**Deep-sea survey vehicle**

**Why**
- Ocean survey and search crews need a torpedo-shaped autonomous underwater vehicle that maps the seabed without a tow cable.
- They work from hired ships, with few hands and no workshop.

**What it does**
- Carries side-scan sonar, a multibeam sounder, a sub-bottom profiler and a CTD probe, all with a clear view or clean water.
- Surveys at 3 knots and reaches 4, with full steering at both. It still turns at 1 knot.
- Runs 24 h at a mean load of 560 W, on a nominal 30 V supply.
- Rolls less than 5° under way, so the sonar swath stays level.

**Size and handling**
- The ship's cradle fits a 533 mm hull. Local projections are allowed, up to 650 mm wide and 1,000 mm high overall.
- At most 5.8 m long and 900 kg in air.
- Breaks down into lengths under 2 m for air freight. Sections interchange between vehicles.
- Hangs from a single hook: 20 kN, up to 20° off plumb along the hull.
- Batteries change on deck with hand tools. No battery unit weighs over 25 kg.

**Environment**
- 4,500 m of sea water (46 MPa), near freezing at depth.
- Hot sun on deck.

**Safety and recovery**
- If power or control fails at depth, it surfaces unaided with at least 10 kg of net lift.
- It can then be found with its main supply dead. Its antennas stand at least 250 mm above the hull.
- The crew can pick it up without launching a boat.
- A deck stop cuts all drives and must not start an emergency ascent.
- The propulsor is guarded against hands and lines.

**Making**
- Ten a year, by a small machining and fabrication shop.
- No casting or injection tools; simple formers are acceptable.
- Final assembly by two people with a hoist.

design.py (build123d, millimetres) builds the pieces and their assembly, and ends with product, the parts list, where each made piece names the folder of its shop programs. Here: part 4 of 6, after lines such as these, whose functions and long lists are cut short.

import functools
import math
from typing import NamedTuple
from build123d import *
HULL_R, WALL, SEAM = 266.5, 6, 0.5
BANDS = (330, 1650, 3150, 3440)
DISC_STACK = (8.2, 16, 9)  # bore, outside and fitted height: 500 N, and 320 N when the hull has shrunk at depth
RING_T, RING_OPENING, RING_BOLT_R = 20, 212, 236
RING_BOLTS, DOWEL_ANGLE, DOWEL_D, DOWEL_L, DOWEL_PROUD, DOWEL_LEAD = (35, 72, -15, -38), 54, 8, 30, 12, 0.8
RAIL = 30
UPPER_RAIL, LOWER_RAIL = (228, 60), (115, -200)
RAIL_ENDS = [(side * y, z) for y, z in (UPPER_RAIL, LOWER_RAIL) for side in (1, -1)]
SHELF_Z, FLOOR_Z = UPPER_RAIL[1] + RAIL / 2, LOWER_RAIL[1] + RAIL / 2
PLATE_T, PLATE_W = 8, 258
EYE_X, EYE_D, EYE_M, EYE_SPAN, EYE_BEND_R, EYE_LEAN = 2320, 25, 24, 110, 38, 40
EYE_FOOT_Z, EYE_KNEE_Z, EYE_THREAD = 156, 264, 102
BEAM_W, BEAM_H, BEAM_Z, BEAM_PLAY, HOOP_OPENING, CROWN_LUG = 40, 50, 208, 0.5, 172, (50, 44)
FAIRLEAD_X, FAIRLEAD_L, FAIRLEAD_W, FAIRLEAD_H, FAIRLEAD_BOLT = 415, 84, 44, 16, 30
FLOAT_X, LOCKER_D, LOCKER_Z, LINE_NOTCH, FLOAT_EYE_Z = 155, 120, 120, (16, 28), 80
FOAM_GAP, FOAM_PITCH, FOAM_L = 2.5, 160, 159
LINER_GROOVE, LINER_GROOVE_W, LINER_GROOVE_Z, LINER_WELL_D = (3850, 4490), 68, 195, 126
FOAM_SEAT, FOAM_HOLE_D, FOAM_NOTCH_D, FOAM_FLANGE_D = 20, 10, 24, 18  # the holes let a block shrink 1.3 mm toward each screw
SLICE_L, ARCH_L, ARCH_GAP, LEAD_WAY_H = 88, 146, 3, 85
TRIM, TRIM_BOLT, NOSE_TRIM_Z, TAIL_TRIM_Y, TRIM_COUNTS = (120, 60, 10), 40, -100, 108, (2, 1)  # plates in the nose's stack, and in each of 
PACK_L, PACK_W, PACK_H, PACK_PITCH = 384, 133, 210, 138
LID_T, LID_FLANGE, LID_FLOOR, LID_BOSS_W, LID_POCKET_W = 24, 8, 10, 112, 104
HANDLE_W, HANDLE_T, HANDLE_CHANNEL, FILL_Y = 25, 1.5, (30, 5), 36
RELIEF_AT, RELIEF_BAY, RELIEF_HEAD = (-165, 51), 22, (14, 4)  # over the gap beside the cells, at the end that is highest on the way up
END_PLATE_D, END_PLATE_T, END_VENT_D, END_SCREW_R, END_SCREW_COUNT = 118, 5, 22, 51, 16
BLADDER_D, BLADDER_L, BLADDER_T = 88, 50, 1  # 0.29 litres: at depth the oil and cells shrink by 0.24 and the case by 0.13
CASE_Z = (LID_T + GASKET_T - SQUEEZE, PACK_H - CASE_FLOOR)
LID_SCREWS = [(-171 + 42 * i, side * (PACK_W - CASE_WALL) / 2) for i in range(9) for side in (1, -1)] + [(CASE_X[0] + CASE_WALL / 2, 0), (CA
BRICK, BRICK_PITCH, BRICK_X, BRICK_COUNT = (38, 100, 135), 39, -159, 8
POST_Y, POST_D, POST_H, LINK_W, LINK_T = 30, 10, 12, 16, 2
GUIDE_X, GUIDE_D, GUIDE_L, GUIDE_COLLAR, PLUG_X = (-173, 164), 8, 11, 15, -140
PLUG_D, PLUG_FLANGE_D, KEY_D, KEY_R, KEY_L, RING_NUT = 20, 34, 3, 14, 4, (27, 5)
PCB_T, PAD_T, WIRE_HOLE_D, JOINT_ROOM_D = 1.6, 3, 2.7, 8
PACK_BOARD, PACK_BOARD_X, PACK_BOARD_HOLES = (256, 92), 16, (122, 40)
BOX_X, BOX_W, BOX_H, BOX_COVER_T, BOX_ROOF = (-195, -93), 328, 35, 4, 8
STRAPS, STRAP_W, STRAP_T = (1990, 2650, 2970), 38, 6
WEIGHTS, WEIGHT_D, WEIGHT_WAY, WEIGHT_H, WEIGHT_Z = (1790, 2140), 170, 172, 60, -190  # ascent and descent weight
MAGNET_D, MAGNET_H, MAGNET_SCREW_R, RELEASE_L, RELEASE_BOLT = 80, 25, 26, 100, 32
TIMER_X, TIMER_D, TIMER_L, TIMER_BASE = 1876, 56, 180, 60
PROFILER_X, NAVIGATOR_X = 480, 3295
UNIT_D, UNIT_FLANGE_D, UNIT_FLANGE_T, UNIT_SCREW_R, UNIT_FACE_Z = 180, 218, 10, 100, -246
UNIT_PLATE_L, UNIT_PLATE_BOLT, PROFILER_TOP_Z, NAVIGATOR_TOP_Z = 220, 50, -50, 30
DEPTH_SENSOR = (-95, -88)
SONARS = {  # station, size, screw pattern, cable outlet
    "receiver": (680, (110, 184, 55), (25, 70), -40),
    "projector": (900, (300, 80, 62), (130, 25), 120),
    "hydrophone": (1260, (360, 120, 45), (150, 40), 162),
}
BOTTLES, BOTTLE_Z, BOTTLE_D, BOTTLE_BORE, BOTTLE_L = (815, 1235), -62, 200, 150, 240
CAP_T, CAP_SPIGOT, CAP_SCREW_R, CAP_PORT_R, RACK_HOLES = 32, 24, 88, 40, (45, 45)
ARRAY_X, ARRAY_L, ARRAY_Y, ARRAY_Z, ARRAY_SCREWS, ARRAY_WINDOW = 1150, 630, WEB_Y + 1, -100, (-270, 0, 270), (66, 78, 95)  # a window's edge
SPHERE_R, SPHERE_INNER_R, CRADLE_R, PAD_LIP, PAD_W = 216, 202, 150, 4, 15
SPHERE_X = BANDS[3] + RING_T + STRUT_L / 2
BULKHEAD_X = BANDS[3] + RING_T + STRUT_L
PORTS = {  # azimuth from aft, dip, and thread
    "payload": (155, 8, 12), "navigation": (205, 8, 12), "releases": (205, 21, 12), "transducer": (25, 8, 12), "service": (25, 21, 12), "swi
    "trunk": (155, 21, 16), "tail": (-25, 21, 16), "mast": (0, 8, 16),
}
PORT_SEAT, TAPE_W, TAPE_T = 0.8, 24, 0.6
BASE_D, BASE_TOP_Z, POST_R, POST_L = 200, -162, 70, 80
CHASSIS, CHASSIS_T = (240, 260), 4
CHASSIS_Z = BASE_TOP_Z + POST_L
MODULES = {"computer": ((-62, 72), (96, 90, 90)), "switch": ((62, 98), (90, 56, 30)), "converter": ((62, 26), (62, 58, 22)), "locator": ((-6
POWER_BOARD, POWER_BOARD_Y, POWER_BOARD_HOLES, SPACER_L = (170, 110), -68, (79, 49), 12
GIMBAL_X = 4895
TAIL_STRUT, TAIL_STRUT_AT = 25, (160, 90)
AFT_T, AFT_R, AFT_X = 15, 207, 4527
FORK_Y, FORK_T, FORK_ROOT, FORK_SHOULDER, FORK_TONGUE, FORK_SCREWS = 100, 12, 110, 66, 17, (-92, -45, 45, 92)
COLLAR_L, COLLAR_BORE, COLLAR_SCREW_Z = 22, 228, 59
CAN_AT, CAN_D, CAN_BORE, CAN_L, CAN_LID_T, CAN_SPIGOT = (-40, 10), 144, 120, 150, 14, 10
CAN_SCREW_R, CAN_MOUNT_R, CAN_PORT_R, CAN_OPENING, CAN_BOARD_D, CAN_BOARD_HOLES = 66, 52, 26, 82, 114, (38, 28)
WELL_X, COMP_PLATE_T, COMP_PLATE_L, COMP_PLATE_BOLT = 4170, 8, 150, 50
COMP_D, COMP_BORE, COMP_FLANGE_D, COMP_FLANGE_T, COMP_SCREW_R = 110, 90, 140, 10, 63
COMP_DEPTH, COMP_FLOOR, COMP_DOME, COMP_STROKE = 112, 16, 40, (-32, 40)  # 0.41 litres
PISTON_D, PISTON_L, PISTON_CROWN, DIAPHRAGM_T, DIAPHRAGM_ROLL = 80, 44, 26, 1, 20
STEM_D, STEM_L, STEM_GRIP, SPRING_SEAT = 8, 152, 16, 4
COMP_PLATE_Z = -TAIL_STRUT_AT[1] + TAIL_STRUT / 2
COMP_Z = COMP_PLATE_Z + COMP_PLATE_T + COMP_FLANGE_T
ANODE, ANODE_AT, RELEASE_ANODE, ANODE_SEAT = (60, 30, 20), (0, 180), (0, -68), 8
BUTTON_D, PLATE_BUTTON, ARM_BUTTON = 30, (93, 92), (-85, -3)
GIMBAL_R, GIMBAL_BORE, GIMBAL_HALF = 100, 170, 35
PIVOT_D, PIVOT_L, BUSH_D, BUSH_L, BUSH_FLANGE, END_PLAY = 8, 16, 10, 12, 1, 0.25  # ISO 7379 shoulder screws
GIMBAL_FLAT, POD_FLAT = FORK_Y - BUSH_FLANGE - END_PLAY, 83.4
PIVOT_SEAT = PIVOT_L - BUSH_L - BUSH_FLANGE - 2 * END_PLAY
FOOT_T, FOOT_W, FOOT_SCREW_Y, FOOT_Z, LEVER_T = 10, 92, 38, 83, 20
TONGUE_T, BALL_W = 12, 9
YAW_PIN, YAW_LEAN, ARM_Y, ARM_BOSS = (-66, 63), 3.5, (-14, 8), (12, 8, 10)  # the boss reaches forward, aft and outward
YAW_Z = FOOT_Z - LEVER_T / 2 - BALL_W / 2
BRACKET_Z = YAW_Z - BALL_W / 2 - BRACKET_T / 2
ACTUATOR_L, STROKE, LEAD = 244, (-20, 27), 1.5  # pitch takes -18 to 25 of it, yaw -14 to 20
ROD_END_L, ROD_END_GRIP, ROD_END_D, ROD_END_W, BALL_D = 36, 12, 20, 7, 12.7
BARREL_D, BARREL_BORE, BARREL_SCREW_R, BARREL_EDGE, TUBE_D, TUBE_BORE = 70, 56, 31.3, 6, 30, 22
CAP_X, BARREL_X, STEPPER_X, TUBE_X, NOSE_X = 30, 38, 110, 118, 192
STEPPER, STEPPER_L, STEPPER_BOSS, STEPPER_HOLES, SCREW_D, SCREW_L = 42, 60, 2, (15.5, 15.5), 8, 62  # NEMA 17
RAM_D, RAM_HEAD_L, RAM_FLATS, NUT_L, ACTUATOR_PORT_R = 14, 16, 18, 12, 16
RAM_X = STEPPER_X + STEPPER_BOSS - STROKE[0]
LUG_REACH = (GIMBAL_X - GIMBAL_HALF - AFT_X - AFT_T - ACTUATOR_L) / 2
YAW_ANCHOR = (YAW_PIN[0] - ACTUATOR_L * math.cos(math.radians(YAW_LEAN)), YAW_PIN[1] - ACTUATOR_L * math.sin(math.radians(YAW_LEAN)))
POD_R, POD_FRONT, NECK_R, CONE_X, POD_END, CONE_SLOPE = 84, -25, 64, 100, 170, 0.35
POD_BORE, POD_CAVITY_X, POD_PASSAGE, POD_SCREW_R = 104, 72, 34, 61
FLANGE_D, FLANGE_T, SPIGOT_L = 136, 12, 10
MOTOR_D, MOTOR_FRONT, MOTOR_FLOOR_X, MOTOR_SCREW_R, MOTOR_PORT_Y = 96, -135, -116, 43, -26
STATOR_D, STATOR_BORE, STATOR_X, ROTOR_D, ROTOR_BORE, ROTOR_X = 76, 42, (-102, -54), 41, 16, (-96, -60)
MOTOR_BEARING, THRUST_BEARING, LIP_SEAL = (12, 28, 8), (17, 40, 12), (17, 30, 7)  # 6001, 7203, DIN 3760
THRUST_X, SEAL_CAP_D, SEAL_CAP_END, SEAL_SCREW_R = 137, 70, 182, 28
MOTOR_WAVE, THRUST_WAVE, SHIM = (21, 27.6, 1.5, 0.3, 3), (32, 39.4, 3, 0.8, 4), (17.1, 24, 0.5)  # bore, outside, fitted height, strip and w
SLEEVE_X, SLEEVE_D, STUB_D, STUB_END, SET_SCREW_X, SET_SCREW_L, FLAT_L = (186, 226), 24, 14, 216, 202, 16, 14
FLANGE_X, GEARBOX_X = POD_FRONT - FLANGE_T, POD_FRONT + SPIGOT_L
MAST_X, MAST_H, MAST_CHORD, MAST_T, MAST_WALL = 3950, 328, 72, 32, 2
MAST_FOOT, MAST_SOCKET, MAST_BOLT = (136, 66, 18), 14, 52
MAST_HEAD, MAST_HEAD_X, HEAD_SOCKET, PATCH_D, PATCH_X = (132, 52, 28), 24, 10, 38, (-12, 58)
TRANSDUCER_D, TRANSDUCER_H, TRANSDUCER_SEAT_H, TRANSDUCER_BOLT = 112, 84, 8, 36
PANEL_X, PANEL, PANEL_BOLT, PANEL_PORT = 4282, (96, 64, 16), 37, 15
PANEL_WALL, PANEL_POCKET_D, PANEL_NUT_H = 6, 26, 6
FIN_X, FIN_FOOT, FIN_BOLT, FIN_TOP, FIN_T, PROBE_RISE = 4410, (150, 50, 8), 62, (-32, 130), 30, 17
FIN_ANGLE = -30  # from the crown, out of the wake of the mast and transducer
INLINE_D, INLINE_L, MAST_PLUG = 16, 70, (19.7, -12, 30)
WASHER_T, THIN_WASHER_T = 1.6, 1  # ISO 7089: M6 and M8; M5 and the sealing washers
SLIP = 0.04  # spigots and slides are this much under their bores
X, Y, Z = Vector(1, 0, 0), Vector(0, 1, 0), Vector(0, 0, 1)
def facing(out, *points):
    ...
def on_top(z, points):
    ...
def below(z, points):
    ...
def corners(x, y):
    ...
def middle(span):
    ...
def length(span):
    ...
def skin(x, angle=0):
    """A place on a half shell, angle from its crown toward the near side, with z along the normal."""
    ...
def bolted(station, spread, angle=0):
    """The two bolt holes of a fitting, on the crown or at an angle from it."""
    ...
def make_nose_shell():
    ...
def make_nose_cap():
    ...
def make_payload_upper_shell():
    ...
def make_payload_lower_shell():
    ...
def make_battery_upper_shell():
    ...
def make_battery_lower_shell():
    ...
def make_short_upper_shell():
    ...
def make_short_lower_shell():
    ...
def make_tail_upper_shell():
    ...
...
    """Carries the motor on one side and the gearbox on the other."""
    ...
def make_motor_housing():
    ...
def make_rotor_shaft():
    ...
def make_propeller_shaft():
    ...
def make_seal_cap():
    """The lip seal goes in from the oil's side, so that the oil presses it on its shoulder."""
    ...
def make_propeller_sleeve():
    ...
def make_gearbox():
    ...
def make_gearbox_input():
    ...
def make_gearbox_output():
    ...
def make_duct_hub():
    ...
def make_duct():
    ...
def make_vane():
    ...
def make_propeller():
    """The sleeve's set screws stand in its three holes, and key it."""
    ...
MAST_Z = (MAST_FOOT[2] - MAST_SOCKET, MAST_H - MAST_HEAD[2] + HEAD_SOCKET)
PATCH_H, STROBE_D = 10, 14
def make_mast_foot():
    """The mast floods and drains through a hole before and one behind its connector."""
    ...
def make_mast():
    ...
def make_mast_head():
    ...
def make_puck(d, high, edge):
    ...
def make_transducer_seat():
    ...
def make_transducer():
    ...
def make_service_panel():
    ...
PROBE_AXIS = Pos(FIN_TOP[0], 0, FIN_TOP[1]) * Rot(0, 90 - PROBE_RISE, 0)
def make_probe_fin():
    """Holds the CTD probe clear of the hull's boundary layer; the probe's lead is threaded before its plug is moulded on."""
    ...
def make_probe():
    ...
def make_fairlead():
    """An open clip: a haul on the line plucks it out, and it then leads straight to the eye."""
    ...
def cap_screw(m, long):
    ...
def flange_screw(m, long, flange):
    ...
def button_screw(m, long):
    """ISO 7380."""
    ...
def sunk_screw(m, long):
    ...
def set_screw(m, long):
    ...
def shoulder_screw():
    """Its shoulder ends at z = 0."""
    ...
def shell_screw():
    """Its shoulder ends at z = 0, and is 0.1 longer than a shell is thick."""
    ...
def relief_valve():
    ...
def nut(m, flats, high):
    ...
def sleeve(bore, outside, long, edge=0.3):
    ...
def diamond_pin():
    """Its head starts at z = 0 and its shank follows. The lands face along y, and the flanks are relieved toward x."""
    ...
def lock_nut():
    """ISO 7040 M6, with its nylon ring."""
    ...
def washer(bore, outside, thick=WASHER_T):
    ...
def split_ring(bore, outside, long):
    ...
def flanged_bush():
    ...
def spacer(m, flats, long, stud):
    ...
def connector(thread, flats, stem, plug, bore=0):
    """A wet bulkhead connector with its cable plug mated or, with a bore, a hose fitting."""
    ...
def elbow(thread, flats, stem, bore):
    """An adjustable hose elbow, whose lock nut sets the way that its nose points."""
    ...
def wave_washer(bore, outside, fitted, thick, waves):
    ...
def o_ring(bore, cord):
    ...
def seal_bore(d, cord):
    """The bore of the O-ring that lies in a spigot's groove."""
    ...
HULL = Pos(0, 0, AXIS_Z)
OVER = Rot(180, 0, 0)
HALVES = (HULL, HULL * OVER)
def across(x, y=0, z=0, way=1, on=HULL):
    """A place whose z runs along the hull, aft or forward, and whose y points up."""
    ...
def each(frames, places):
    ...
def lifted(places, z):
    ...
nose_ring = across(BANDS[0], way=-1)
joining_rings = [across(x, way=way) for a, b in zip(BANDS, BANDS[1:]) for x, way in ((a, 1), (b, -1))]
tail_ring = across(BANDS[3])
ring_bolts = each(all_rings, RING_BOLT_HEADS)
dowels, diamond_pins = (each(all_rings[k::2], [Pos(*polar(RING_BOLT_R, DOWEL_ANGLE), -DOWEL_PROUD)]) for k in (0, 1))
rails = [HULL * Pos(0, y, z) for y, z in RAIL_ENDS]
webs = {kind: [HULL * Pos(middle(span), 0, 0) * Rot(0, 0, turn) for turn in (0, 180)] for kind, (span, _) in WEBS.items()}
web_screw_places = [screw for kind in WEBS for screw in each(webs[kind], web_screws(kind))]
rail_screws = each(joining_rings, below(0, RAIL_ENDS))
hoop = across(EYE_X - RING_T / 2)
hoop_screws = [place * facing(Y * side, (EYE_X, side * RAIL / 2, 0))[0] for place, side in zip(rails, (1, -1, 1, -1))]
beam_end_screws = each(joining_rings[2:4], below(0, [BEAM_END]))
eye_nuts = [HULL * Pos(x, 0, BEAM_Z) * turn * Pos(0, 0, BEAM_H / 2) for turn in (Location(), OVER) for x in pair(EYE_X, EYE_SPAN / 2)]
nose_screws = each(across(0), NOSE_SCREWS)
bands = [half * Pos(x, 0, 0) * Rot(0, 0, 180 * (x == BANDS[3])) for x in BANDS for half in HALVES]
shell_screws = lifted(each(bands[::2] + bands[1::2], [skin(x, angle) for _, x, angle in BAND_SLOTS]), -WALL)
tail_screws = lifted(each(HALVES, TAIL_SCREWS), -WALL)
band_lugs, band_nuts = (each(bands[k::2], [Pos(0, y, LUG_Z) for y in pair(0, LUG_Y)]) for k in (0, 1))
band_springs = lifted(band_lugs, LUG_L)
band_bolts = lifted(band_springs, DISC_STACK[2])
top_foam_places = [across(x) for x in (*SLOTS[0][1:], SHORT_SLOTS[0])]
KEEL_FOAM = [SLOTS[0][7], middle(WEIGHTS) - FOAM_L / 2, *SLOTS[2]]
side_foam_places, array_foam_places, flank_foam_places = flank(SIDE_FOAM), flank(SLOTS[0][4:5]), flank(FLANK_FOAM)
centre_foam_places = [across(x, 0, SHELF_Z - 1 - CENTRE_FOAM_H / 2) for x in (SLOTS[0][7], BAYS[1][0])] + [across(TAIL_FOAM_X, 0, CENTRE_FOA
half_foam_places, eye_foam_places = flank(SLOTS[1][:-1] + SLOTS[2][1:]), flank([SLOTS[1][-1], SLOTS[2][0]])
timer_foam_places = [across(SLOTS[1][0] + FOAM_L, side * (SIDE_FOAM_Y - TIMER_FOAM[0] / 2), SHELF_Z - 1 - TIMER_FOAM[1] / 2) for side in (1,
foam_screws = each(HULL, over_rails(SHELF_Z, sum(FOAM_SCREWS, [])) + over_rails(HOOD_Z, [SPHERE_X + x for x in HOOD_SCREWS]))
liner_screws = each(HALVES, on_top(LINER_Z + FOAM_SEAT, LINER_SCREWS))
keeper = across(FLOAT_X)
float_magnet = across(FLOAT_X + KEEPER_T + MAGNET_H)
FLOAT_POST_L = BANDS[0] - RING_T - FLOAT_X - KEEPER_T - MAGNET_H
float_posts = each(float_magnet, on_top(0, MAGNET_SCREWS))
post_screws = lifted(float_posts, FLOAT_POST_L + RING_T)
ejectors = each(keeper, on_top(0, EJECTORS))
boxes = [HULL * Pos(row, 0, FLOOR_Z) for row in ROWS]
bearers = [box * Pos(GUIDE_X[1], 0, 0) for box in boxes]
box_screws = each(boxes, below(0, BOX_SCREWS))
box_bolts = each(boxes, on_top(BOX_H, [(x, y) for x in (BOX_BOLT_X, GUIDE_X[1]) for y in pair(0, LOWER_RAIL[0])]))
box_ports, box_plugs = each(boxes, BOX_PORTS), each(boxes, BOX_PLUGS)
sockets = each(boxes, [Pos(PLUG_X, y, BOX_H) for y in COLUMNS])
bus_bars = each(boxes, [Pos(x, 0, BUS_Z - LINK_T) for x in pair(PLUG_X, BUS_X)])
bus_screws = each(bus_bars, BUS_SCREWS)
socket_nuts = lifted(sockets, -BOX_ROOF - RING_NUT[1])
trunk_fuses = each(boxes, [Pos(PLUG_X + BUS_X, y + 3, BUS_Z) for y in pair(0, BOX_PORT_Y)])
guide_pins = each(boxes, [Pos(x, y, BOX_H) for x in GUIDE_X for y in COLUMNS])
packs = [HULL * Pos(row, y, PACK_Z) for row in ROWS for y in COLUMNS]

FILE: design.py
bricks = each(packs, [Pos(BRICK_X + BRICK_PITCH * i, 0, CASE_Z[1]) for i in range(BRICK_COUNT)])
LINK_Z = CASE_Z[1] - BRICK[2] - POST_H - LINK_T
links = each(packs, [Pos(BRICK_X + BRICK_PITCH * (i + 0.5), POST_Y * (-1) ** i, LINK_Z) for i in range(BRICK_COUNT - 1)])
lid_screws = each(packs, below(LID_T - LID_FLANGE, LID_SCREWS))
pack_board_screws = each(packs, on_top(LID_FLOOR + PAD_T + PCB_T, PACK_BOARD_SCREWS))
pack_ends = each(packs, [END_FACE])
pack_plugs = each(packs, [Pos(PLUG_X, 0, 0)])
handles = lifted(packs, PACK_H - HANDLE_CHANNEL[1])
relief_valves, pack_fill_plugs = each(handles, on_top(0, [RELIEF_AT])), each(packs, FILL_PORT)
handle_screws = each(handles, on_top(HANDLE_T, HANDLE_SCREWS))
end_screws = each(pack_ends, on_top(BLADDER_T + END_PLATE_T, END_SCREWS))
straps = [HULL * Pos(x, 0, SHELF_Z) for x in STRAPS]
strap_screws = each(straps, STRAP_SCREWS)
releases = [HULL * Pos(x, 0, FLOOR_Z) for x in WEIGHTS]
release_bolts = each(releases, on_top(PLATE_T, corners(RELEASE_BOLT, LOWER_RAIL[0])))
magnet_screws = each(releases, on_top(PLATE_T, MAGNET_SCREWS))
timer = HULL * Pos(TIMER_X, 0, FLOOR_Z)
timer_bolts = each(timer, TIMER_BOLTS)

# Payload and navigation
floor = HULL * Pos(0, 0, FLOOR_Z)
unit_plates = [floor * Pos(x, 0, 0) for x in (PROFILER_X, NAVIGATOR_X)]
unit_plate_bolts = each(unit_plates, on_top(PLATE_T, corners(UNIT_PLATE_BOLT, LOWER_RAIL[0])))
unit_screws = each(unit_plates, on_top(PLATE_T + UNIT_FLANGE_T, UNIT_SCREWS))
depth_sensor = unit_plates[1] * Pos(*DEPTH_SENSOR, PLATE_T)
deck_bolts = each(floor, on_top(PLATE_T, DECK_SCREWS))
sonar_screws = each(floor, on_top(PLATE_T, SONAR_SCREWS))
saddle_screws = each(floor, below(0, SADDLE_FEET))
saddles = [across(x, 0, BOTTLE_Z) for x in SADDLES]
clamp_screws = each(saddles, CLAMP_SCREWS)
bottle_caps = [across(x + way * BOTTLE_L / 2, 0, BOTTLE_Z, way) for x in BOTTLES for way in (-1, 1)]
cap_screws = each(bottle_caps, on_top(CAP_T - 7, CAP_SCREWS))
cap_seals = each(bottle_caps, [Pos(0, 0, z) for z in CAP_GROOVES])
cap_ports = each(bottle_caps, on_top(CAP_T, CAP_PORTS))
racks = each(bottle_caps[::2], [Pos(0, 0, -CAP_SPIGOT) * OVER])
rack_screws = each(racks, on_top(17, corners(*RACK_HOLES)))
arrays = [across(ARRAY_X, way=way) for way in (1, -1)]
array_screws = each(rails[:2], on_top(RAIL / 2, [(ARRAY_X + x, 0) for x in ARRAY_SCREWS]))

# Main electronics
sphere = HULL * Pos(SPHERE_X, 0, 0)
penetrators = {name: sphere * axis * Pos(0, 0, SPHERE_R - PORT_SEAT) for name, axis in PORT_AXES.items()}
small_ports, large_ports = ([penetrators[name] for name in PORTS if PORTS[name][2] == thread[0]] for thread in (PORT, POWER_PORT))
vacuum_port = sphere * Pos(0, 0, SPHERE_R - PORT_SEAT)
inside_glass = lambda ports: [place * Pos(0, 0, SPHERE_INNER_R - SPHERE_R + 2 * PORT_SEAT) * OVER for place in ports]
penetrator_nuts, large_nuts = inside_glass([*small_ports, vacuum_port]), inside_glass(large_ports)
chassis = sphere * Pos(0, 0, CHASSIS_Z)
chassis_posts = each(sphere, on_top(BASE_TOP_Z, POSTS))
chassis_screws = each(chassis, on_top(CHASSIS_T, POSTS))
module_screws = each(chassis, below(0, MODULE_SCREWS))
power_spacers = each(chassis, on_top(CHASSIS_T, POWER_BOARD_SCREWS))
power_board = chassis * Pos(0, POWER_BOARD_Y, CHASSIS_T + SPACER_L)
power_board_screws = lifted(power_spacers, SPACER_L + PCB_T)
sphere_struts = each(tail_ring, [Pos(y, z, RING_T) for y, z in RAIL_ENDS])
bulkhead = across(BULKHEAD_X)
cradle_pads = [tail_ring, across(BULKHEAD_X + RING_T, way=-1)]
strut_screws = each(tail_ring, below(0, RAIL_ENDS)) + each(bulkhead, on_top(RING_T, RAIL_ENDS))
braces = each(across(SPHERE_X), BRACE_PLACES)
brace_screws = each(tail_ring, below(0, BRACE_FEET)) + each(bulkhead, on_top(RING_T, BRACE_FEET))

# Tail frame
aft_bulkhead = across(AFT_X)
tail_struts = [HULL * Pos(0, y, z) for y, z in TAIL_STRUTS]
tail_strut_screws = each(bulkhead, below(0, TAIL_STRUTS)) + each(aft_bulkhead, on_top(AFT_T, TAIL_STRUTS))
tail_webs = [HULL * Rot(turn, 0, 0) * Pos(middle(TAIL_BAY), 0, TAIL_WEB_Y) for turn in (-90, 90)]
tail_web_screws = each(tail_webs, TAIL_WEB_MOUTHS)
centre = HULL * Pos(GIMBAL_X, 0, 0)
fork_arms = [centre * Pos(0, y, 0) * Plane.XZ.location for y in pair(0, FORK_MID)]
fork_screws = each(aft_bulkhead, below(0, FORK_ROOT_SCREWS))
collar = across(COLLAR_X)
collar_screws = each(collar, on_top(COLLAR_L - 7, COLLAR_MOUNTS))
can = across(AFT_X - CAN_LID_T - CAN_L / 2, *CAN_AT)
can_lids = [can * turn * Pos(0, 0, CAN_L / 2) for turn in (Location(), Rot(0, 180, 0))]
can_screws = each(can_lids, on_top(CAN_LID_T, CAN_SCREWS))
can_ports = each(can_lids, on_top(CAN_LID_T, CAN_PORTS))
tube_fittings, can_hose, (can_fitting, can_connector, fill_coupling) = can_ports[0:3:2], can_ports[1], can_ports[3:]
can_spacers = each(can_lids, below(-CAN_SPIGOT, corners(*CAN_BOARD_HOLES)))
can_boards = each(can_lids, [Pos(0, 0, -CAN_SPIGOT - SPACER_L) * OVER])
can_board_screws = lifted(can_spacers, SPACER_L + PCB_T)
can_bolts = each(aft_bulkhead, on_top(AFT_T, CAN_MOUNTS))
compensator = HULL * Pos(WELL_X, 0, COMP_Z)
compensator_plate = HULL * Pos(WELL_X, 0, COMP_PLATE_Z)
compensator_bolts = each(compensator_plate, on_top(COMP_PLATE_T, corners(COMP_PLATE_BOLT, TAIL_STRUT_AT[0])))
spring_foot, spring_head = (compensator * Pos(0, 0, -z) for z in (COMP_DEPTH + SPRING_SEAT, PISTON_CROWN))
stop_collar = spring_foot * Pos(0, 0, -COMP_STROKE[0])
dome = compensator * Pos(0, 0, DIAPHRAGM_T - 0.2)
dome_screws = each(dome, on_top(COMP_FLANGE_T, COMP_SCREWS))
oil_fitting = dome * Pos(0, 0, COMP_DOME + 14)

# Gimbal and actuators
pod = across(GIMBAL_X)
pitch_bushes, yaw_bushes = (each(centre, facing(way, way * r) + facing(-way, way * -r)) for way, r in ((Y, FORK_Y), (Z, POD_FLAT + END_PLAY + BUSH_FLANGE)))
pitch_pins, yaw_pins = (lifted(bushes, -BUSH_FLANGE - END_PLAY - PIVOT_SEAT) for bushes in (pitch_bushes, yaw_bushes))
lugs = [centre * Pos(-GIMBAL_HALF, 0, -FOOT_Z), HULL * Pos(AFT_X + AFT_T, 0, -FOOT_Z) * Rot(0, 180, 0)]
yaw_arm = centre * Pos(-GIMBAL_HALF, 0, FOOT_Z)
foot_screws = each([yaw_arm, *lugs], LUG_SCREWS)
bracket = centre * Pos(0, 0, BRACKET_Z)
bracket_screws = each(bracket, BRACKET_MOUTHS)
actuators = [HULL * Pos(AFT_X + AFT_T + LUG_REACH, 0, -FOOT_Z) * Rot(0, 90, 0), across(*YAW_ANCHOR, YAW_Z, on=centre) * Rot(0, YAW_LEAN, 0)]
rod_ends = each(actuators, [Location(), Pos(0, 0, ACTUATOR_L) * Rot(0, 180, 0)])
lock_nuts = lifted(rod_ends, ROD_END_L - ROD_END_GRIP - 3)
balls = [end * Rot(turn, 0, 0) for end, turn in zip(rod_ends, (90, 90, 90, -90))]
ball_screws = lifted(balls, BALL_W / 2)
barrel_screws = each(actuators, below(CAP_X, BARREL_SCREWS))
stepper_screws = each(actuators, on_top(TUBE_X, corners(*STEPPER_HOLES)))
actuator_ports = each(actuators, below(CAP_X, [(0, -ACTUATOR_PORT_R)]))

# Thruster
along_pod = lambda *stations: [pod * Pos(0, 0, x) for x in stations]
motor_bearings, thrust_bearings = along_pod(*MOTOR_BEARINGS), along_pod(THRUST_X, THRUST_X + THRUST_BEARING[2])
pod_screws = each(pod, below(FLANGE_X, POD_SCREWS))
motor_screws = each(pod, on_top(GEARBOX_X - 6, MOTOR_SCREWS))
gearbox_screws = each(pod, below(FLANGE_X - SPIGOT_L + 6, GEARBOX_SCREWS))
seal_screws = each(pod, on_top(SEAL_CAP_END, SEAL_SCREWS))
socket_screws, hub_screws = each(pod, SOCKET_MOUTHS), each(pod, HUB_SCREWS)
set_screws = lifted(each(pod, SET_SCREWS), STUB_D / 2 - 1 + SET_SCREW_L - SLEEVE_D / 2)
motor_port = pod * Pos(MOTOR_PORT_Y, 0, MOTOR_FRONT) * Rot(0, 0, 105) * OVER
vanes = [pod * Rot(0, 0, angle) for angle in VANE_ANGLES]

# Anodes: each section, the gimbal and the thruster have their own, on a bare spot
anodes = [aft_bulkhead * Pos(*ANODE_AT, AFT_T), *each(releases, [Pos(*RELEASE_ANODE, PLATE_T)])]
buttons = [*each(unit_plates, [Pos(*PLATE_BUTTON, PLATE_T)]), *each(yaw_arm, below(-LEVER_T / 2, [ARM_BUTTON])), *each(pod, below(MOTOR_FRONT, [(-MOTOR_PORT_Y, 0)]))]
anode_screws = lifted(anodes + buttons, ANODE[2] - ANODE_SEAT)

# Trim weights
trim_seats = [across(BANDS[0], 0, NOSE_TRIM_Z) * Rot(0, 0, 90), *each(compensator_plate, [Pos(0, y, COMP_PLATE_T) for y in pair(0, TAIL_TRIM_Y)])]
STACKS = (TRIM_COUNTS[0], TRIM_COUNTS[1], TRIM_COUNTS[1])
trim_weights = [seat * Pos(0, 0, k * TRIM[2]) for seat, count in zip(trim_seats, STACKS) for k in range(count)]
trim_bolts = [bolt for seat, count in zip(trim_seats, STACKS) for bolt in each(seat, on_top(count * TRIM[2], TRIM_BOLTS))]

# Fittings
mast, transducer, service, fairlead = (HULL * skin(x) for x in (MAST_X, WELL_X, PANEL_X, FAIRLEAD_X))
fin = HULL * skin(FIN_X, FIN_ANGLE)
mast_head = mast * Pos(0, 0, MAST_H - MAST_HEAD[2])
patches = [mast_head * Pos(x, 0, MAST_HEAD[2] - PATCH_H + 2) for x in (*PATCH_X, middle(PATCH_X))]
BOLTED = ((MAST_FOOT[2], MAST_X, MAST_BOLT), (PANEL[2], PANEL_X, PANEL_BOLT), (FAIRLEAD_H, FAIRLEAD_X, FAIRLEAD_BOLT), (FIN_FOOT[2], FIN_X, FIN_BOLT, FIN_ANGLE))
fitting_heads = [HULL * hole * Pos(0, 0, high - 1) for high, *place in BOLTED for hole in bolted(*place)]
under_skin = lambda holes: [HULL * hole * Pos(0, 0, -WALL - 0.08) * OVER for hole in holes]
fitting_washers = under_skin(hole for _, *place in BOLTED for hole in bolted(*place))
fitting_nuts = lifted(fitting_washers, WASHER_T)
transducer_screws = under_skin(bolted(WELL_X, TRANSDUCER_BOLT))

service_ports = each(service, on_top(PANEL[2], [(x, 0) for x in pair(0, PANEL_PORT)]))
DECK_LEADS = {"transducer": (4020, -12), "service": (3950, -24), "switch": (3950, 24), "probe": (4020, 12)}  # where each in-line connector lies in the groove
inlines = [across(x, y, LINER_GROOVE_Z + INLINE_D / 2) for x, y in DECK_LEADS.values()]

if __name__ == "__main__":
    wet_connector, hose_fitting = connector(PORT[0], 19, 14, 30), connector(PORT[0], 19, 14, 30, 5.5)
    power_connector, glass_connector = connector(POWER_PORT[0], 24, 14, 36), connector(POWER_PORT[0], 24, 24, 36)
    assembly = Compound(children=[
        across(0) * make_nose_shell(),  # Nose shell-1
        across(0) * make_nose_cap(),  # Nose cap-1
        HULL * make_payload_upper_shell(),  # Payload upper shell-1
        HALVES[1] * make_payload_lower_shell(),  # Payload lower shell-1
        HULL * make_battery_upper_shell(),  # Battery upper shell-1
        HALVES[1] * make_battery_lower_shell(),  # Battery lower shell-1
        HULL * make_short_upper_shell(),  # Short upper shell-1
        HALVES[1] * make_short_lower_shell(),  # Short lower shell-1
        HULL * make_tail_upper_shell(),  # Tail upper shell-1
        HALVES[1] * make_tail_lower_shell(),  # Tail lower shell-1
        *[p * sunk_screw(6, 16) for p in nose_screws],  # Nose screw
        *[p * shell_screw() for p in shell_screws],  # Shell screw
        *[p * shell_screw() for p in tail_screws],  # Tail screw
        *[p * make_band() for p in bands],  # Band
        *[p * make_band_lug() for p in band_lugs],  # Band lug
        *[p * make_band_nut() for p in band_nuts],  # Band nut
        *[p * sleeve(*DISC_STACK) for p in band_springs],  # Band spring
        *[p * cap_screw(8, 60) for p in band_bolts],  # Band bolt
        nose_ring * make_nose_ring(),  # Nose ring-1
        *[p * make_joining_ring() for p in joining_rings],  # Joining ring
        tail_ring * make_tail_ring(),  # Tail ring-1
        *[p * sunk_screw(10, 35) for p in ring_bolts],  # Ring bolt
        *[p * sleeve(0, DOWEL_D, DOWEL_L, DOWEL_LEAD) for p in dowels],  # Ring dowel
        *[p * diamond_pin() for p in diamond_pins],  # Diamond pin
        *[p * make_payload_upper_rail() for p in rails[:2]],  # Payload upper rail
        *[p * make_payload_lower_rail() for p in rails[2:]],  # Payload lower rail
        *[p * make_battery_upper_rail() for p in rails[:2]],  # Battery upper rail
        *[p * make_battery_lower_rail() for p in rails[2:]],  # Battery lower rail
        *[p * make_short_upper_rail() for p in rails[:2]],  # Short upper rail
        *[p * make_short_rail() for p in rails[2:]],  # Short rail
        *[p * sunk_screw(10, 45) for p in rail_screws],  # Rail screw
        *[p * make_web("payload") for p in webs["payload"]],  # Payload web
        *[p * make_web("front") for p in webs["front"]],  # Front battery web
        *[p * make_web("rear") for p in webs["rear"]],  # Rear battery web
        *[p * make_web("short") for p in webs["short"]],  # Short web
        *[p * button_screw(6, 16) for p in web_screw_places],  # Web screw
        hoop * make_lifting_hoop(),  # Lifting hoop-1
        *[p * cap_screw(8, 45) for p in hoop_screws],  # Hoop screw
        HULL * Pos(0, 0, BEAM_Z) * make_lifting_beam(),  # Lifting beam-1
        *[p * sunk_screw(10, 45) for p in beam_end_screws],  # Beam end screw
        hoop * BEAM_SCREW * sunk_screw(6, 35),  # Beam screw-1
        HULL * Pos(EYE_X, 0, EYE_FOOT_Z) * make_lifting_eye(),  # Lifting eye-1
        *[p * nut(EYE_M, 36, 21.5) for p in eye_nuts],  # Eye nut
        across(0) * make_recovery_float(),  # Recovery float-1
        across(0) * make_nose_foam(),  # Nose foam-1
        keeper * make_float_keeper(),  # Float keeper-1
        keeper * Pos(0, FLOAT_EYE_Z, 0) * make_float_eye(),  # Float eye-1
        *[p * make_float_spring() for p in ejectors],  # Float spring
        *[p * spacer(6, 10, FLOAT_POST_L, 12) for p in float_posts],  # Magnet post
        *[p * sunk_screw(6, 30) for p in post_screws],  # Post screw
        *[p * make_trim_weight() for p in trim_weights],  # Trim weight
        *[p * cap_screw(8, STACKS[0] * TRIM[2] + 15) for p in trim_bolts[:2]],  # Nose trim bolt
        *[p * cap_screw(8, STACKS[1] * TRIM[2] + 10) for p in trim_bolts[2:]],  # Tail trim bolt
        *[p * make_top_foam() for p in top_foam_places],  # Top foam
        across(SLOTS[0][0]) * make_slotted_foam(),  # Slotted foam-1
        across(SHORT_SLOTS[1]) * make_short_top_foam(),  # Short top foam-1
        *[p * make_half_foam() for p in half_foam_places],  # Half foam
        *[p * make_eye_foam() for p in eye_foam_places],  # Eye foam
        *[across(x - RING_T) * make_ring_foam() for x in BANDS[1:3]],  # Ring foam
        *[p * make_timer_foam() for p in timer_foam_places],  # Timer foam
        *[across(SPHERE_X + way * SEAM, way=way) * make_sphere_foam() for way in (-1, 1)],  # Sphere foam
        *[across(x - ARCH_L / 2) * make_bottle_foam() for x in BOTTLES],  # Bottle foam
        across(PROFILER_X - FOAM_L / 2) * make_profiler_foam(),  # Profiler foam-1
        *[p * make_side_foam() for p in side_foam_places],  # Side foam
        *[p * make_array_foam() for p in array_foam_places],  # Array foam
        *[p * make_flank_foam() for p in flank_foam_places],  # Flank foam
        *[across(x) * make_keel_foam() for x in KEEL_FOAM],  # Keel foam
        *[p * make_centre_foam() for p in centre_foam_places],  # Centre foam
        *[HULL * Rot(turn, 0, 0) * make_tail_cheek() for turn in (-90, 90)],  # Tail cheek
        *[p * make_tail_liner() for p in HALVES],  # Tail liner
        *[p * flange_screw(6, 35, FOAM_FLANGE_D) for p in foam_screws],  # Foam screw
        *[p * flange_screw(6, 35, FOAM_FLANGE_D) for p in liner_screws],  # Liner screw
        *[p * make_battery_case() for p in packs],  # Battery case
        *[p * make_case_floor() for p in lifted(packs, CASE_Z[1])],  # Case floor
        *[p * make_pack_handle() for p in handles],  # Pack handle
        *[p * button_screw(4, 20) for p in handle_screws],  # Handle screw
        *[p * make_cell_block() for p in bricks],  # Cell block
        *[p * make_cell_link() for p in links],  # Cell link
        *[p * make_bladder() for p in pack_ends],  # Bladder
        *[p * make_end_plate() for p in lifted(pack_ends, BLADDER_T)],  # End plate
        *[p * sunk_screw(4, 16) for p in end_screws],  # End screw
        *[p * make_battery_lid() for p in packs],  # Battery lid
        *[p * make_lid_gasket() for p in lifted(packs, LID_T)],  # Lid gasket
        *[p * flange_screw(4, 20, 9) for p in lid_screws],  # Lid screw
        *[p * Pos(PACK_BOARD_X, 0, LID_FLOOR) * make_thermal_pad() for p in packs],  # Thermal pad
        *[p * Pos(PACK_BOARD_X, 0, LID_FLOOR + PAD_T) * make_battery_board() for p in packs],  # Battery board
        *[p * cap_screw(3, 10) for p in pack_board_screws],  # Battery board screw
        *[p * make_pack_plug() for p in pack_plugs],  # Pack plug
        *[p * sleeve(PLUG_D, *RING_NUT) for p in lifted(pack_plugs, LID_FLOOR) + socket_nuts],  # Connector nut
        *[p * relief_valve() for p in relief_valves],  # Relief valve
        *[p * connector(MICRO_PORT[0], 14, LID_FLOOR, 7) for p in pack_fill_plugs],  # Pack fill plug
        *[p * make_junction_box() for p in boxes],  # Junction box
        *[p * make_box_cover() for p in boxes],  # Box cover
        *[p * make_box_membrane() for p in lifted(boxes, BOX_COVER_T)],  # Box membrane
        *[p * sunk_screw(4, 16) for p in box_screws],  # Box screw
        *[p * make_pack_socket() for p in sockets],  # Pack socket
        *[p * make_bus_bar() for p in bus_bars],  # Bus bar
        *[p * cap_screw(3, 8) for p in bus_screws],  # Bus screw
        *[p * make_trunk_fuse() for p in trunk_fuses],  # Trunk fuse
        *[p * power_connector for p in box_ports],  # Box connector
        *[p * connector(MICRO_PORT[0], 14, BOX_ROOF, 7) for p in box_plugs],  # Box plug
        *[p * make_bearer() for p in bearers],  # Bearer
        *[p * washer(8.4, 16) for p in box_bolts],  # Box washer
        *[p * cap_screw(8, 55) for p in lifted(box_bolts, WASHER_T)],  # Box bolt
        *[p * make_guide_pin() for p in guide_pins],  # Guide pin
        *[p * make_battery_strap() for p in straps],  # Battery strap
        *[p * sunk_screw(8, 25) for p in strap_screws],  # Strap screw
        *[p * make_release_plate() for p in releases],  # Release plate
        *[p * cap_screw(8, 25) for p in release_bolts],  # Release bolt
        *[p * make_release_magnet() for p in [*releases, float_magnet]],  # Release magnet
        *[p * sunk_screw(6, 20) for p in magnet_screws],  # Magnet screw
        *[p * make_drop_weight() for p in lifted(releases, WEIGHT_Z - FLOOR_Z)],  # Drop weight
        timer * make_release_timer(),  # Release timer-1
        *[p * cap_screw(8, 25) for p in timer_bolts],  # Timer bolt
        *[p * make_instrument_plate() for p in unit_plates],  # Instrument plate
        *[p * cap_screw(8, 25) for p in unit_plate_bolts],  # Plate bolt
        unit_plates[0] * Pos(0, 0, PLATE_T) * make_profiler(),  # Profiler transmitter-1
        unit_plates[1] * Pos(0, 0, PLATE_T) * make_navigator(),  # Navigation unit-1
        *[p * cap_screw(6, 16) for p in unit_screws],  # Instrument screw
        depth_sensor * make_depth_sensor(),  # Depth sensor-1
        floor * make_payload_deck(),  # Payload deck-1
        *[p * cap_screw(8, 25) for p in deck_bolts],  # Deck bolt
        floor * Pos(SONARS["receiver"][0], 0, 0) * make_sonar("receiver"),  # Multibeam receiver-1
        floor * Pos(SONARS["projector"][0], 0, 0) * make_sonar("projector"),  # Multibeam projector-1
        floor * Pos(SONARS["hydrophone"][0], 0, 0) * make_sonar("hydrophone"),  # Profiler hydrophone-1
        *[p * sunk_screw(6, 20) for p in sonar_screws],  # Sonar screw
        *[p * make_side_scan() for p in arrays],  # Side-scan array
        *[p * sunk_screw(8, 45) for p in array_screws],  # Array screw
        *[p * make_saddle() for p in saddles],  # Saddle
        *[p * sunk_screw(8, 25) for p in saddle_screws],  # Saddle screw
        *[p * make_saddle_clamp() for p in saddles],  # Saddle clamp
        *[p * flange_screw(8, 90, 17) for p in clamp_screws],  # Clamp screw
        *[across(x, 0, BOTTLE_Z) * make_bottle() for x in BOTTLES],  # Bottle
        *[p * make_bottle_cap() for p in bottle_caps],  # Bottle cap
        *[p * o_ring(seal_bore(BOTTLE_BORE, 3.5), 3.5) for p in cap_seals],  # Bottle seal
        *[p * cap_screw(6, 35) for p in cap_screws],  # Bottle screw
        *[p * wet_connector for p in cap_ports],  # Bottle connector
        *[p * make_sonar_processor() for p in racks],  # Sonar processor
        *[p * cap_screw(4, 25) for p in rack_screws],  # Processor screw
        sphere * make_lower_hemisphere(),  # Lower hemisphere-1
        sphere * make_upper_hemisphere(),  # Upper hemisphere-1
        sphere * make_equator_tape(),  # Equator tape-1
        vacuum_port * connector(PORT[0], 19, 22, 12),  # Vacuum port-1
        *[p * connector(PORT[0], 19, 22, 30) for p in small_ports],  # Penetrator
        *[p * glass_connector for p in large_ports[:2]],  # Power penetrator
        penetrators["mast"] * glass_connector,  # Antenna penetrator-1
        *[p * nut(POWER_PORT[0], 24, 8) for p in large_nuts],  # Large penetrator nut
        *[p * nut(12, 18, 6) for p in penetrator_nuts],  # Penetrator nut
        sphere * make_chassis_base(),  # Chassis base-1
        *[p * spacer(5, 8, POST_L, 10) for p in chassis_posts],  # Chassis post
        chassis * make_chassis(),  # Chassis-1
        *[p * sunk_screw(5, 12) for p in chassis_screws],  # Chassis screw
        chassis * Pos(*MODULES["computer"][0], CHASSIS_T) * make_module("computer"),  # Computer-1
        chassis * Pos(*MODULES["switch"][0], CHASSIS_T) * make_module("switch"),  # Network switch-1
        chassis * Pos(*MODULES["converter"][0], CHASSIS_T) * make_module("converter"),  # Converter-1
        chassis * Pos(*MODULES["locator"][0], CHASSIS_T) * make_module("locator"),  # Locator-1
        *[p * cap_screw(4, 12) for p in module_screws],  # Module screw
        *[p * spacer(3, 5.5, SPACER_L, 4) for p in power_spacers],  # Power board spacer
        power_board * make_power_board(),  # Power board-1
        *[p * cap_screw(3, 6) for p in power_board_screws],  # Power board screw
        *[p * make_cradle_pad() for p in cradle_pads],  # Cradle pad
        *[p * make_sphere_strut() for p in sphere_struts],  # Sphere strut
        *[p * sunk_screw(10, 45) for p in strut_screws],  # Strut screw
        *[p * make_sphere_brace() for p in braces],  # Sphere brace
        *[p * sunk_screw(8, 40) for p in brace_screws],  # Brace screw
        bulkhead * make_tail_bulkhead(),  # Tail bulkhead-1
        *[p * make_tail_strut() for p in tail_struts],  # Tail strut
        *[p * sunk_screw(10, 40) for p in tail_strut_screws],  # Tail strut screw
        *[p * make_tail_web() for p in tail_webs],  # Tail web
        *[p * button_screw(6, 16) for p in tail_web_screws],  # Tail web screw
        aft_bulkhead * make_aft_bulkhead(),  # Aft bulkhead-1
        *[p * make_fork_arm() for p in fork_arms],  # Fork arm
        *[p * sunk_screw(6, 30) for p in fork_screws],  # Fork screw
        collar * make_tail_collar(),  # Tail collar-1
        *[p * cap_screw(5, 25) for p in collar_screws],  # Collar screw
        *[p * make_anode() for p in anodes],  # Anode
        *[p * make_button_anode() for p in buttons],  # Button anode
        *[p * cap_screw(6, 20) for p in anode_screws],  # Anode screw
        can * make_controller_can(),  # Controller can-1
        *[p * make_can_lid() for p in can_lids],  # Can lid
        *[p * o_ring(seal_bore(CAN_BORE, 2), 2) for p in lifted(can_lids, -CAN_SPIGOT / 2)],  # Can seal
        *[p * sunk_screw(4, 25) for p in can_screws],  # Can screw
        can_fitting * hose_fitting,  # Can fitting-1
        *[p * connector(PORT[0], 19, 14, 30, 4) for p in tube_fittings],  # Tube fitting
        fill_coupling * connector(PORT[0], 19, 14, 34),  # Fill coupling-1
        can_hose * connector(POWER_PORT[0], 24, 14, 32, 10),  # Motor hose fitting-1
        can_connector * power_connector,  # Can connector-1
        *[p * spacer(3, 5.5, SPACER_L, 4) for p in can_spacers],  # Can spacer
        can_boards[0] * make_tail_board(),  # Tail board-1
        can_boards[1] * make_motor_drive(),  # Motor drive-1
        *[p * cap_screw(3, 6) for p in can_board_screws],  # Can board screw
        *[p * cap_screw(6, 25) for p in can_bolts],  # Can bolt
        compensator_plate * make_compensator_plate(),  # Compensator plate-1
        *[p * cap_screw(6, 20) for p in compensator_bolts],  # Compensator bolt
        compensator * make_compensator_body(),  # Compensator body-1
        spring_foot * make_compensator_spring(),  # Compensator spring-1
        compensator * make_piston(),  # Piston-1
        spring_head * Pos(0, 0, STEM_GRIP) * make_piston_stem(),  # Piston stem-1
        stop_collar * make_stop_collar(),  # Stop collar-1
        stop_collar * STOP_MOUTH * set_screw(4, 4),  # Stop screw-1
        compensator * make_diaphragm(),  # Diaphragm-1
        dome * make_compensator_dome(),  # Compensator dome-1
        *[p * washer(5.3, 10, THIN_WASHER_T) for p in dome_screws],  # Dome washer
        *[p * cap_screw(5, 30) for p in lifted(dome_screws, THIN_WASHER_T)],  # Dome screw
        oil_fitting * hose_fitting,  # Oil fitting-1

        pod * make_gimbal_ring(),  # Gimbal ring-1
        *[p * flanged_bush() for p in pitch_bushes],  # Pitch bush
        *[p * flanged_bush() for p in yaw_bushes],  # Yaw bush
        *[p * shoulder_screw() for p in pitch_pins],  # Pitch pin
        *[p * shoulder_screw() for p in yaw_pins],  # Yaw pin
        *[p * make_actuator_lug() for p in lugs],  # Actuator lug
        yaw_arm * make_yaw_arm(),  # Yaw arm-1
        *[p * cap_screw(6, 20) for p in foot_screws],  # Foot screw
        bracket * make_yaw_bracket(),  # Yaw bracket-1
        *[p * cap_screw(6, 30) for p in bracket_screws],  # Bracket screw
        *[p * make_actuator_housing() for p in actuators],  # Actuator housing
        *[p * make_actuator_cap() for p in actuators],  # Actuator cap
        *[p * o_ring(seal_bore(BARREL_BORE, 2), 2) for p in lifted(actuators, BARREL_X + 4)],  # Actuator seal
        *[p * sunk_screw(3, 16) for p in barrel_screws],  # Actuator screw
        *[p * connector(MICRO_PORT[0], 14, 12, 20, 4) for p in actuator_ports],  # Actuator fitting
        *[p * make_stepper() for p in actuators],  # Stepper
        *[p * washer(3.1, 6.4, THIN_WASHER_T) for p in stepper_screws],  # Stepper screw seal
        *[p * cap_screw(3, 12) for p in lifted(stepper_screws, THIN_WASHER_T)],  # Stepper screw
        *[p * make_lead_screw() for p in actuators],  # Lead screw
        *[p * sleeve(SCREW_D + 0.08, 14 - SLIP, NUT_L) for p in lifted(actuators, RAM_X)],  # Lead nut
        *[p * make_ram() for p in actuators],  # Ram
        *[p * o_ring(RAM_D - 0.8, 2) for p in lifted(actuators, RAM_SEAL_X)],  # Ram seal
        *[p * split_ring(RAM_D + 0.02, GUIDE_RING_D, length(GUIDE_RING_X) - 0.2) for p in lifted(actuators, GUIDE_RING_X[0])],  # Guide ring
        *[p * make_rod_end() for p in rod_ends],  # Rod end
        *[p * make_rod_end_ball() for p in balls],  # Rod end ball
        *[p * nut(6, 10, 3) for p in lock_nuts],  # Lock nut
        *[p * cap_screw(6, 20) for p in ball_screws],  # Ball screw pin
        pod * make_swivel_body(),  # Swivel body-1
        pod * make_interface_plate(),  # Interface plate-1
        pod * Pos(0, 0, POD_FRONT + SPIGOT_L / 2) * o_ring(seal_bore(POD_BORE, 2), 2),  # Body seal-1
        pod * Pos(0, 0, FLANGE_X - SPIGOT_L / 2) * o_ring(seal_bore(STATOR_D, 2), 2),  # Motor seal-1
        *[p * sunk_screw(5, 25) for p in pod_screws],  # Body screw
        pod * make_motor_housing(),  # Motor housing-1
        *[p * washer(4.1, 7.2, THIN_WASHER_T) for p in motor_screws],  # Motor screw seal
        *[p * cap_screw(4, 25) for p in lifted(motor_screws, THIN_WASHER_T)],  # Motor screw
        motor_port * elbow(POWER_PORT[0], 24, 14, 10),  # Motor fitting-1
        motor_bearings[0] * Pos(0, 0, -MOTOR_WAVE[2]) * wave_washer(*MOTOR_WAVE),  # Motor wave washer-1
        pod * Pos(0, 0, STATOR_X[0]) * sleeve(STATOR_BORE, STATOR_D - SLIP, length(STATOR_X), 1),  # Stator-1
        pod * Pos(0, 0, STATOR_X[0] - 4) * sleeve(STATOR_BORE + 2, STATOR_D - 10, 4),  # Hall sensor ring-1
        pod * Pos(0, 0, ROTOR_X[0]) * sleeve(ROTOR_BORE, ROTOR_D, length(ROTOR_X), 0.6),  # Rotor-1
        pod * make_rotor_shaft(),  # Rotor shaft-1
        *[p * sleeve(MOTOR_BEARING[0], 17.1, MOTOR_BEARING[2], 0.5) for p in motor_bearings],  # Motor bearing inner
        *[p * sleeve(17.2, *MOTOR_BEARING[1:], 0.5) for p in motor_bearings],  # Motor bearing outer
        pod * make_gearbox(),  # Gearbox-1
        pod * make_gearbox_input(),  # Gearbox input-1
        pod * COLLET_SCREW * cap_screw(3, 10),  # Collet screw-1
        pod * make_gearbox_output(),  # Gearbox output-1
        *[p * cap_screw(5, 35) for p in gearbox_screws],  # Gearbox screw
        pod * make_propeller_shaft(),  # Propeller shaft-1
        *[p * set_screw(6, 8) for p in socket_screws],  # Socket set screw
        *[p * sleeve(THRUST_BEARING[0], 25, THRUST_BEARING[2], 0.6) for p in thrust_bearings],  # Thrust bearing inner
        *[p * sleeve(25.1, *THRUST_BEARING[1:], 0.6) for p in thrust_bearings],  # Thrust bearing outer
        pod * Pos(0, 0, CLIP_X) * split_ring(THRUST_BEARING[0] - 0.8, 21, 1),  # Circlip-1
        pod * Pos(0, 0, THRUST_END) * washer(*SHIM),  # Bearing shim-1
        pod * Pos(0, 0, SEAL_CAP_X) * OVER * wave_washer(*THRUST_WAVE),  # Thrust wave spring-1
        pod * make_seal_cap(),  # Seal cap-1
        pod * Pos(0, 0, CAP_SEAL_X) * o_ring(seal_bore(THRUST_BEARING[1], 1.5), 1.5),  # Cap seal-1
        pod * Pos(0, 0, LIP_SEAL_X) * sleeve(*LIP_SEAL, 0.6),  # Shaft seal-1
        *[p * sunk_screw(4, 20) for p in seal_screws],  # Seal cap screw
        pod * make_duct_hub(),  # Duct hub-1
        *[p * make_vane() for p in vanes],  # Vane
        pod * make_duct(),  # Duct-1
        *[p * sunk_screw(5, 16) for p in hub_screws],  # Hub screw
        pod * make_propeller(),  # Propeller-1
        pod * make_propeller_sleeve(),  # Propeller sleeve-1
        *[p * set_screw(5, SET_SCREW_L) for p in set_screws],  # Propeller set screw
        pod * Pos(0, 0, SLEEVE_X[1]) * cap_screw(6, 25),  # Propeller screw-1
        mast * make_mast_foot(),  # Mast foot-1
        mast * Pos(0, 0, MAST_Z[0]) * make_mast(),  # Mast-1
        mast_head * make_mast_head(),  # Mast head-1
        mast * Pos(0, 0, MAST_PLUG[1]) * sleeve(0, MAST_PLUG[0], length(MAST_PLUG[1:]), 1),  # Mast connector-1
        *[p * sleeve(0, INLINE_D, INLINE_L, 3) for p in inlines],  # In-line connector
        patches[0] * make_puck(PATCH_D, PATCH_H, 2),  # Positioning antenna-1
        patches[1] * make_puck(PATCH_D, PATCH_H, 2),  # Link antenna-1
        patches[2] * make_puck(STROBE_D, PATCH_H + 4, 6),  # Strobe-1
        transducer * make_transducer_seat(),  # Transducer seat-1
        transducer * make_transducer(),  # Transducer-1
        *[p * washer(6.4, 12) for p in transducer_screws],  # Transducer washer
        *[p * cap_screw(6, 25) for p in lifted(transducer_screws, WASHER_T)],  # Transducer screw
        service * make_service_panel(),  # Service panel-1
        service_ports[0] * connector(PORT[0], 19, 14, 12),  # Service connector-1
        service_ports[1] * connector(PORT[0], 19, 14, 12),  # Power switch-1
        *[p * Pos(0, 0, -PANEL_WALL - PANEL_NUT_H) * nut(PORT[0], 18, PANEL_NUT_H) for p in service_ports],  # Panel nut
        fin * make_probe_fin(),  # Probe fin-1
        fin * PROBE_AXIS * make_probe(),  # CTD probe-1
        fairlead * make_fairlead(),  # Fairlead-1
        *[p * washer(6.4, 12) for p in fitting_heads],  # Head washer
        *[p * cap_screw(6, 35) for p in lifted(fitting_heads[:6], WASHER_T)],  # Fitting bolt
        *[p * cap_screw(6, 25) for p in lifted(fitting_heads[6:], WASHER_T)],  # Fin bolt
        *[p * washer(6.4, 12) for p in fitting_washers],  # Fitting washer
        *[p * lock_nut() for p in fitting_nuts],  # Fitting nut
    ])

    # =================================================================== Pieces
    YELLOW, BLUE, ORANGE, BLACK = "#f3e04c plastic", "#1f5fd0 plastic", "#f7a23e plastic", "#1b1b1e plastic"
    HARD_ANODISED, ANODISED, STAINLESS = "#26272b anodised", "#3b3d42 anodised", "stainless steel"
    AL, STEEL, TITANIUM, ACETAL = "aluminium 6061-T6", "stainless steel 316", "titanium grade 2", "acetal (POM)"

    def made(material, finish, *names):
        return {name: {"folder": name.lower().replace(" ", "_"), "material": material, "finish": finish} for name in names}

    def standard(size, *names, material=STEEL, finish=STAINLESS):
        return {name: {"bought": size, "material": material, "finish": finish} for name in names}

    def unit(name, sold_as, grams, finish=BLACK, material=AL, part=None, male=()):
        """A bought unit, with the tapped holes of its part, and male threads as (d, pitch, from z, to z)."""
        threads = [{"male": False, "d": b.tap, "pitch": b.pitch, "from": at, "to": Vector(at) + Vector(way) * b.thread} for b, at, way in (part.holes if part else ()) if b.tap]
        threads += [{"male": True, "d": d, "pitch": pitch, "from": [0, 0, a], "to": [0, 0, b]} for d, pitch, a, b in male]
        return {name: {"bought": sold_as, "material": material, "finish": finish, "grams": grams, **({"threads": threads} if threads else {})}}

    def rubber(name, sold_as, grams):
        return unit(name, sold_as, grams, "black rubber", "rubber NBR")

    def spigot_seal(name, d, cord):
        return standard(f"ORING {seal_bore(d, cord):g}x{cord:g}", name, material="rubber NBR", finish="black rubber")

    def wet(name, sold_as="wet-mate bulkhead connector M12 x 1.5 with its O-ring and plug, 60 MPa", stem=14, grams=45, thread=PORT):
        return unit(name, sold_as, grams, material=STEEL, male=[(*thread, 0, -stem)])

    STEPPER_UNIT = "lead screw stepper motor NEMA 17 x 60, 30 V 1.8 A 0.8 N m, 1,100 N, Tr8 x 1.5, with thrust bearings, its nut and absolute multi-turn encoder, for oil"
    MOTOR_UNIT = "frameless brushless motor 76 x 48, 30 V 700 W, 1.6 N m at 4,000 rpm, with Hall sensors"
    HOSE_UNIT = "compression hose fitting M12 x 1.5 with its O-ring, for 8 x 5.5 hose"
    POWER_UNIT = "wet-mate power connector M16 x 1.5 with its O-ring and plug, 2 x 50 A for 6 mm2 and a data pair, 60 MPa"
    SHELL_SCREW_UNIT, FOAM_SCREW_UNIT = "low-head socket shoulder screw M6, shoulder 8 x 6.1, head 16 x 2, A4", "socket head flange screw M6 x 35, flange 18, A4"
    GEARBOX_UNIT = "planetary gearbox 60 mm, 10:1, 14.7 N m, collet input"
    THRUST_UNIT, ROD_END_UNIT = "angular-contact ball bearing 7203, 17 x 40 x 12", "rod end ISO 12240-4 M6 male, stainless, PTFE lined"
    pieces = {
        **made("ASA", YELLOW, "Nose shell", "Nose cap", "Payload upper shell", "Payload lower shell", "Battery upper shell", "Battery lower shell", "Short upper shell", "Short lower shell", "Tail upper shell", "Tail lower shell"),
        **made(STEEL, STAINLESS, "Band", "Band lug", "Band nut", "Piston stem", "Ram", "Rotor shaft", "Propeller shaft", "Propeller sleeve"),
        **made(AL, ANODISED, "Nose ring", "Joining ring", "Tail ring", "Payload upper rail", "Payload lower rail", "Battery upper rail", "Battery lower rail", "Short upper rail", "Short rail", "Lifting hoop", "Lifting beam"),
        **made(AL, ANODISED, "Box cover", "Battery strap", "Release plate", "Instrument plate", "Payload deck", "Chassis", "Sphere strut", "Sphere brace", "Tail bulkhead", "Tail strut", "Aft bulkhead", "Fork arm", "Compensator plate"),
        **made(AL, HARD_ANODISED, "Battery lid", "End plate", "Junction box", "Tail collar", "Controller can", "Can lid", "Gimbal ring", "Actuator lug", "Yaw arm", "Yaw bracket"),
        **made(AL, HARD_ANODISED, "Actuator housing", "Actuator cap", "Interface plate", "Motor housing", "Seal cap"),
        **made(AL, "#c2502a paint", "Swivel body"),
        **made("aluminium 5052-H32", ANODISED, "Payload web", "Front battery web", "Rear battery web", "Short web", "Tail web"),
        **made("stainless steel 430", STAINLESS, "Float keeper"),
        **made("stainless steel 1.4410", STAINLESS, "Lifting eye"),  # super duplex
        **made("PVC", "#44485a plastic", "Battery case", "Case floor", "Chassis base"),
        **made(ACETAL, BLACK, "Bearer", "Saddle", "Saddle clamp", "Compensator body", "Compensator dome", "Piston"),
        **made(TITANIUM, "titanium", "Bottle", "Bottle cap"),
        **made("copper", "copper", "Cell link", "Bus bar"),
        **made("rubber NBR", "black rubber", "Lid gasket", "Box membrane"),
        **made("silicone", "grey rubber", "Thermal pad"),
        **made("mild steel S235", "zinc steel", "Drop weight"),
        **made(STEEL, STAINLESS, "Compensator spring", "Float spring"),
        **made("FR4", "#b3202a plastic", "Battery board"),
        **made("FR4", "#1d6b3a plastic", "Power board", "Tail board"),
        **made("ASA", BLUE, "Duct", "Duct hub", "Vane", "Propeller"),
        **made("aluminium 6063-T6", "#f7a23e paint", "Mast"),
        **made("ASA", ORANGE, "Mast head"),
        **made("ASA", BLACK, "Mast foot", "Service panel", "Fairlead"),
        **made("ASA", "#b9bec4 plastic", "Probe fin", "Transducer seat"),
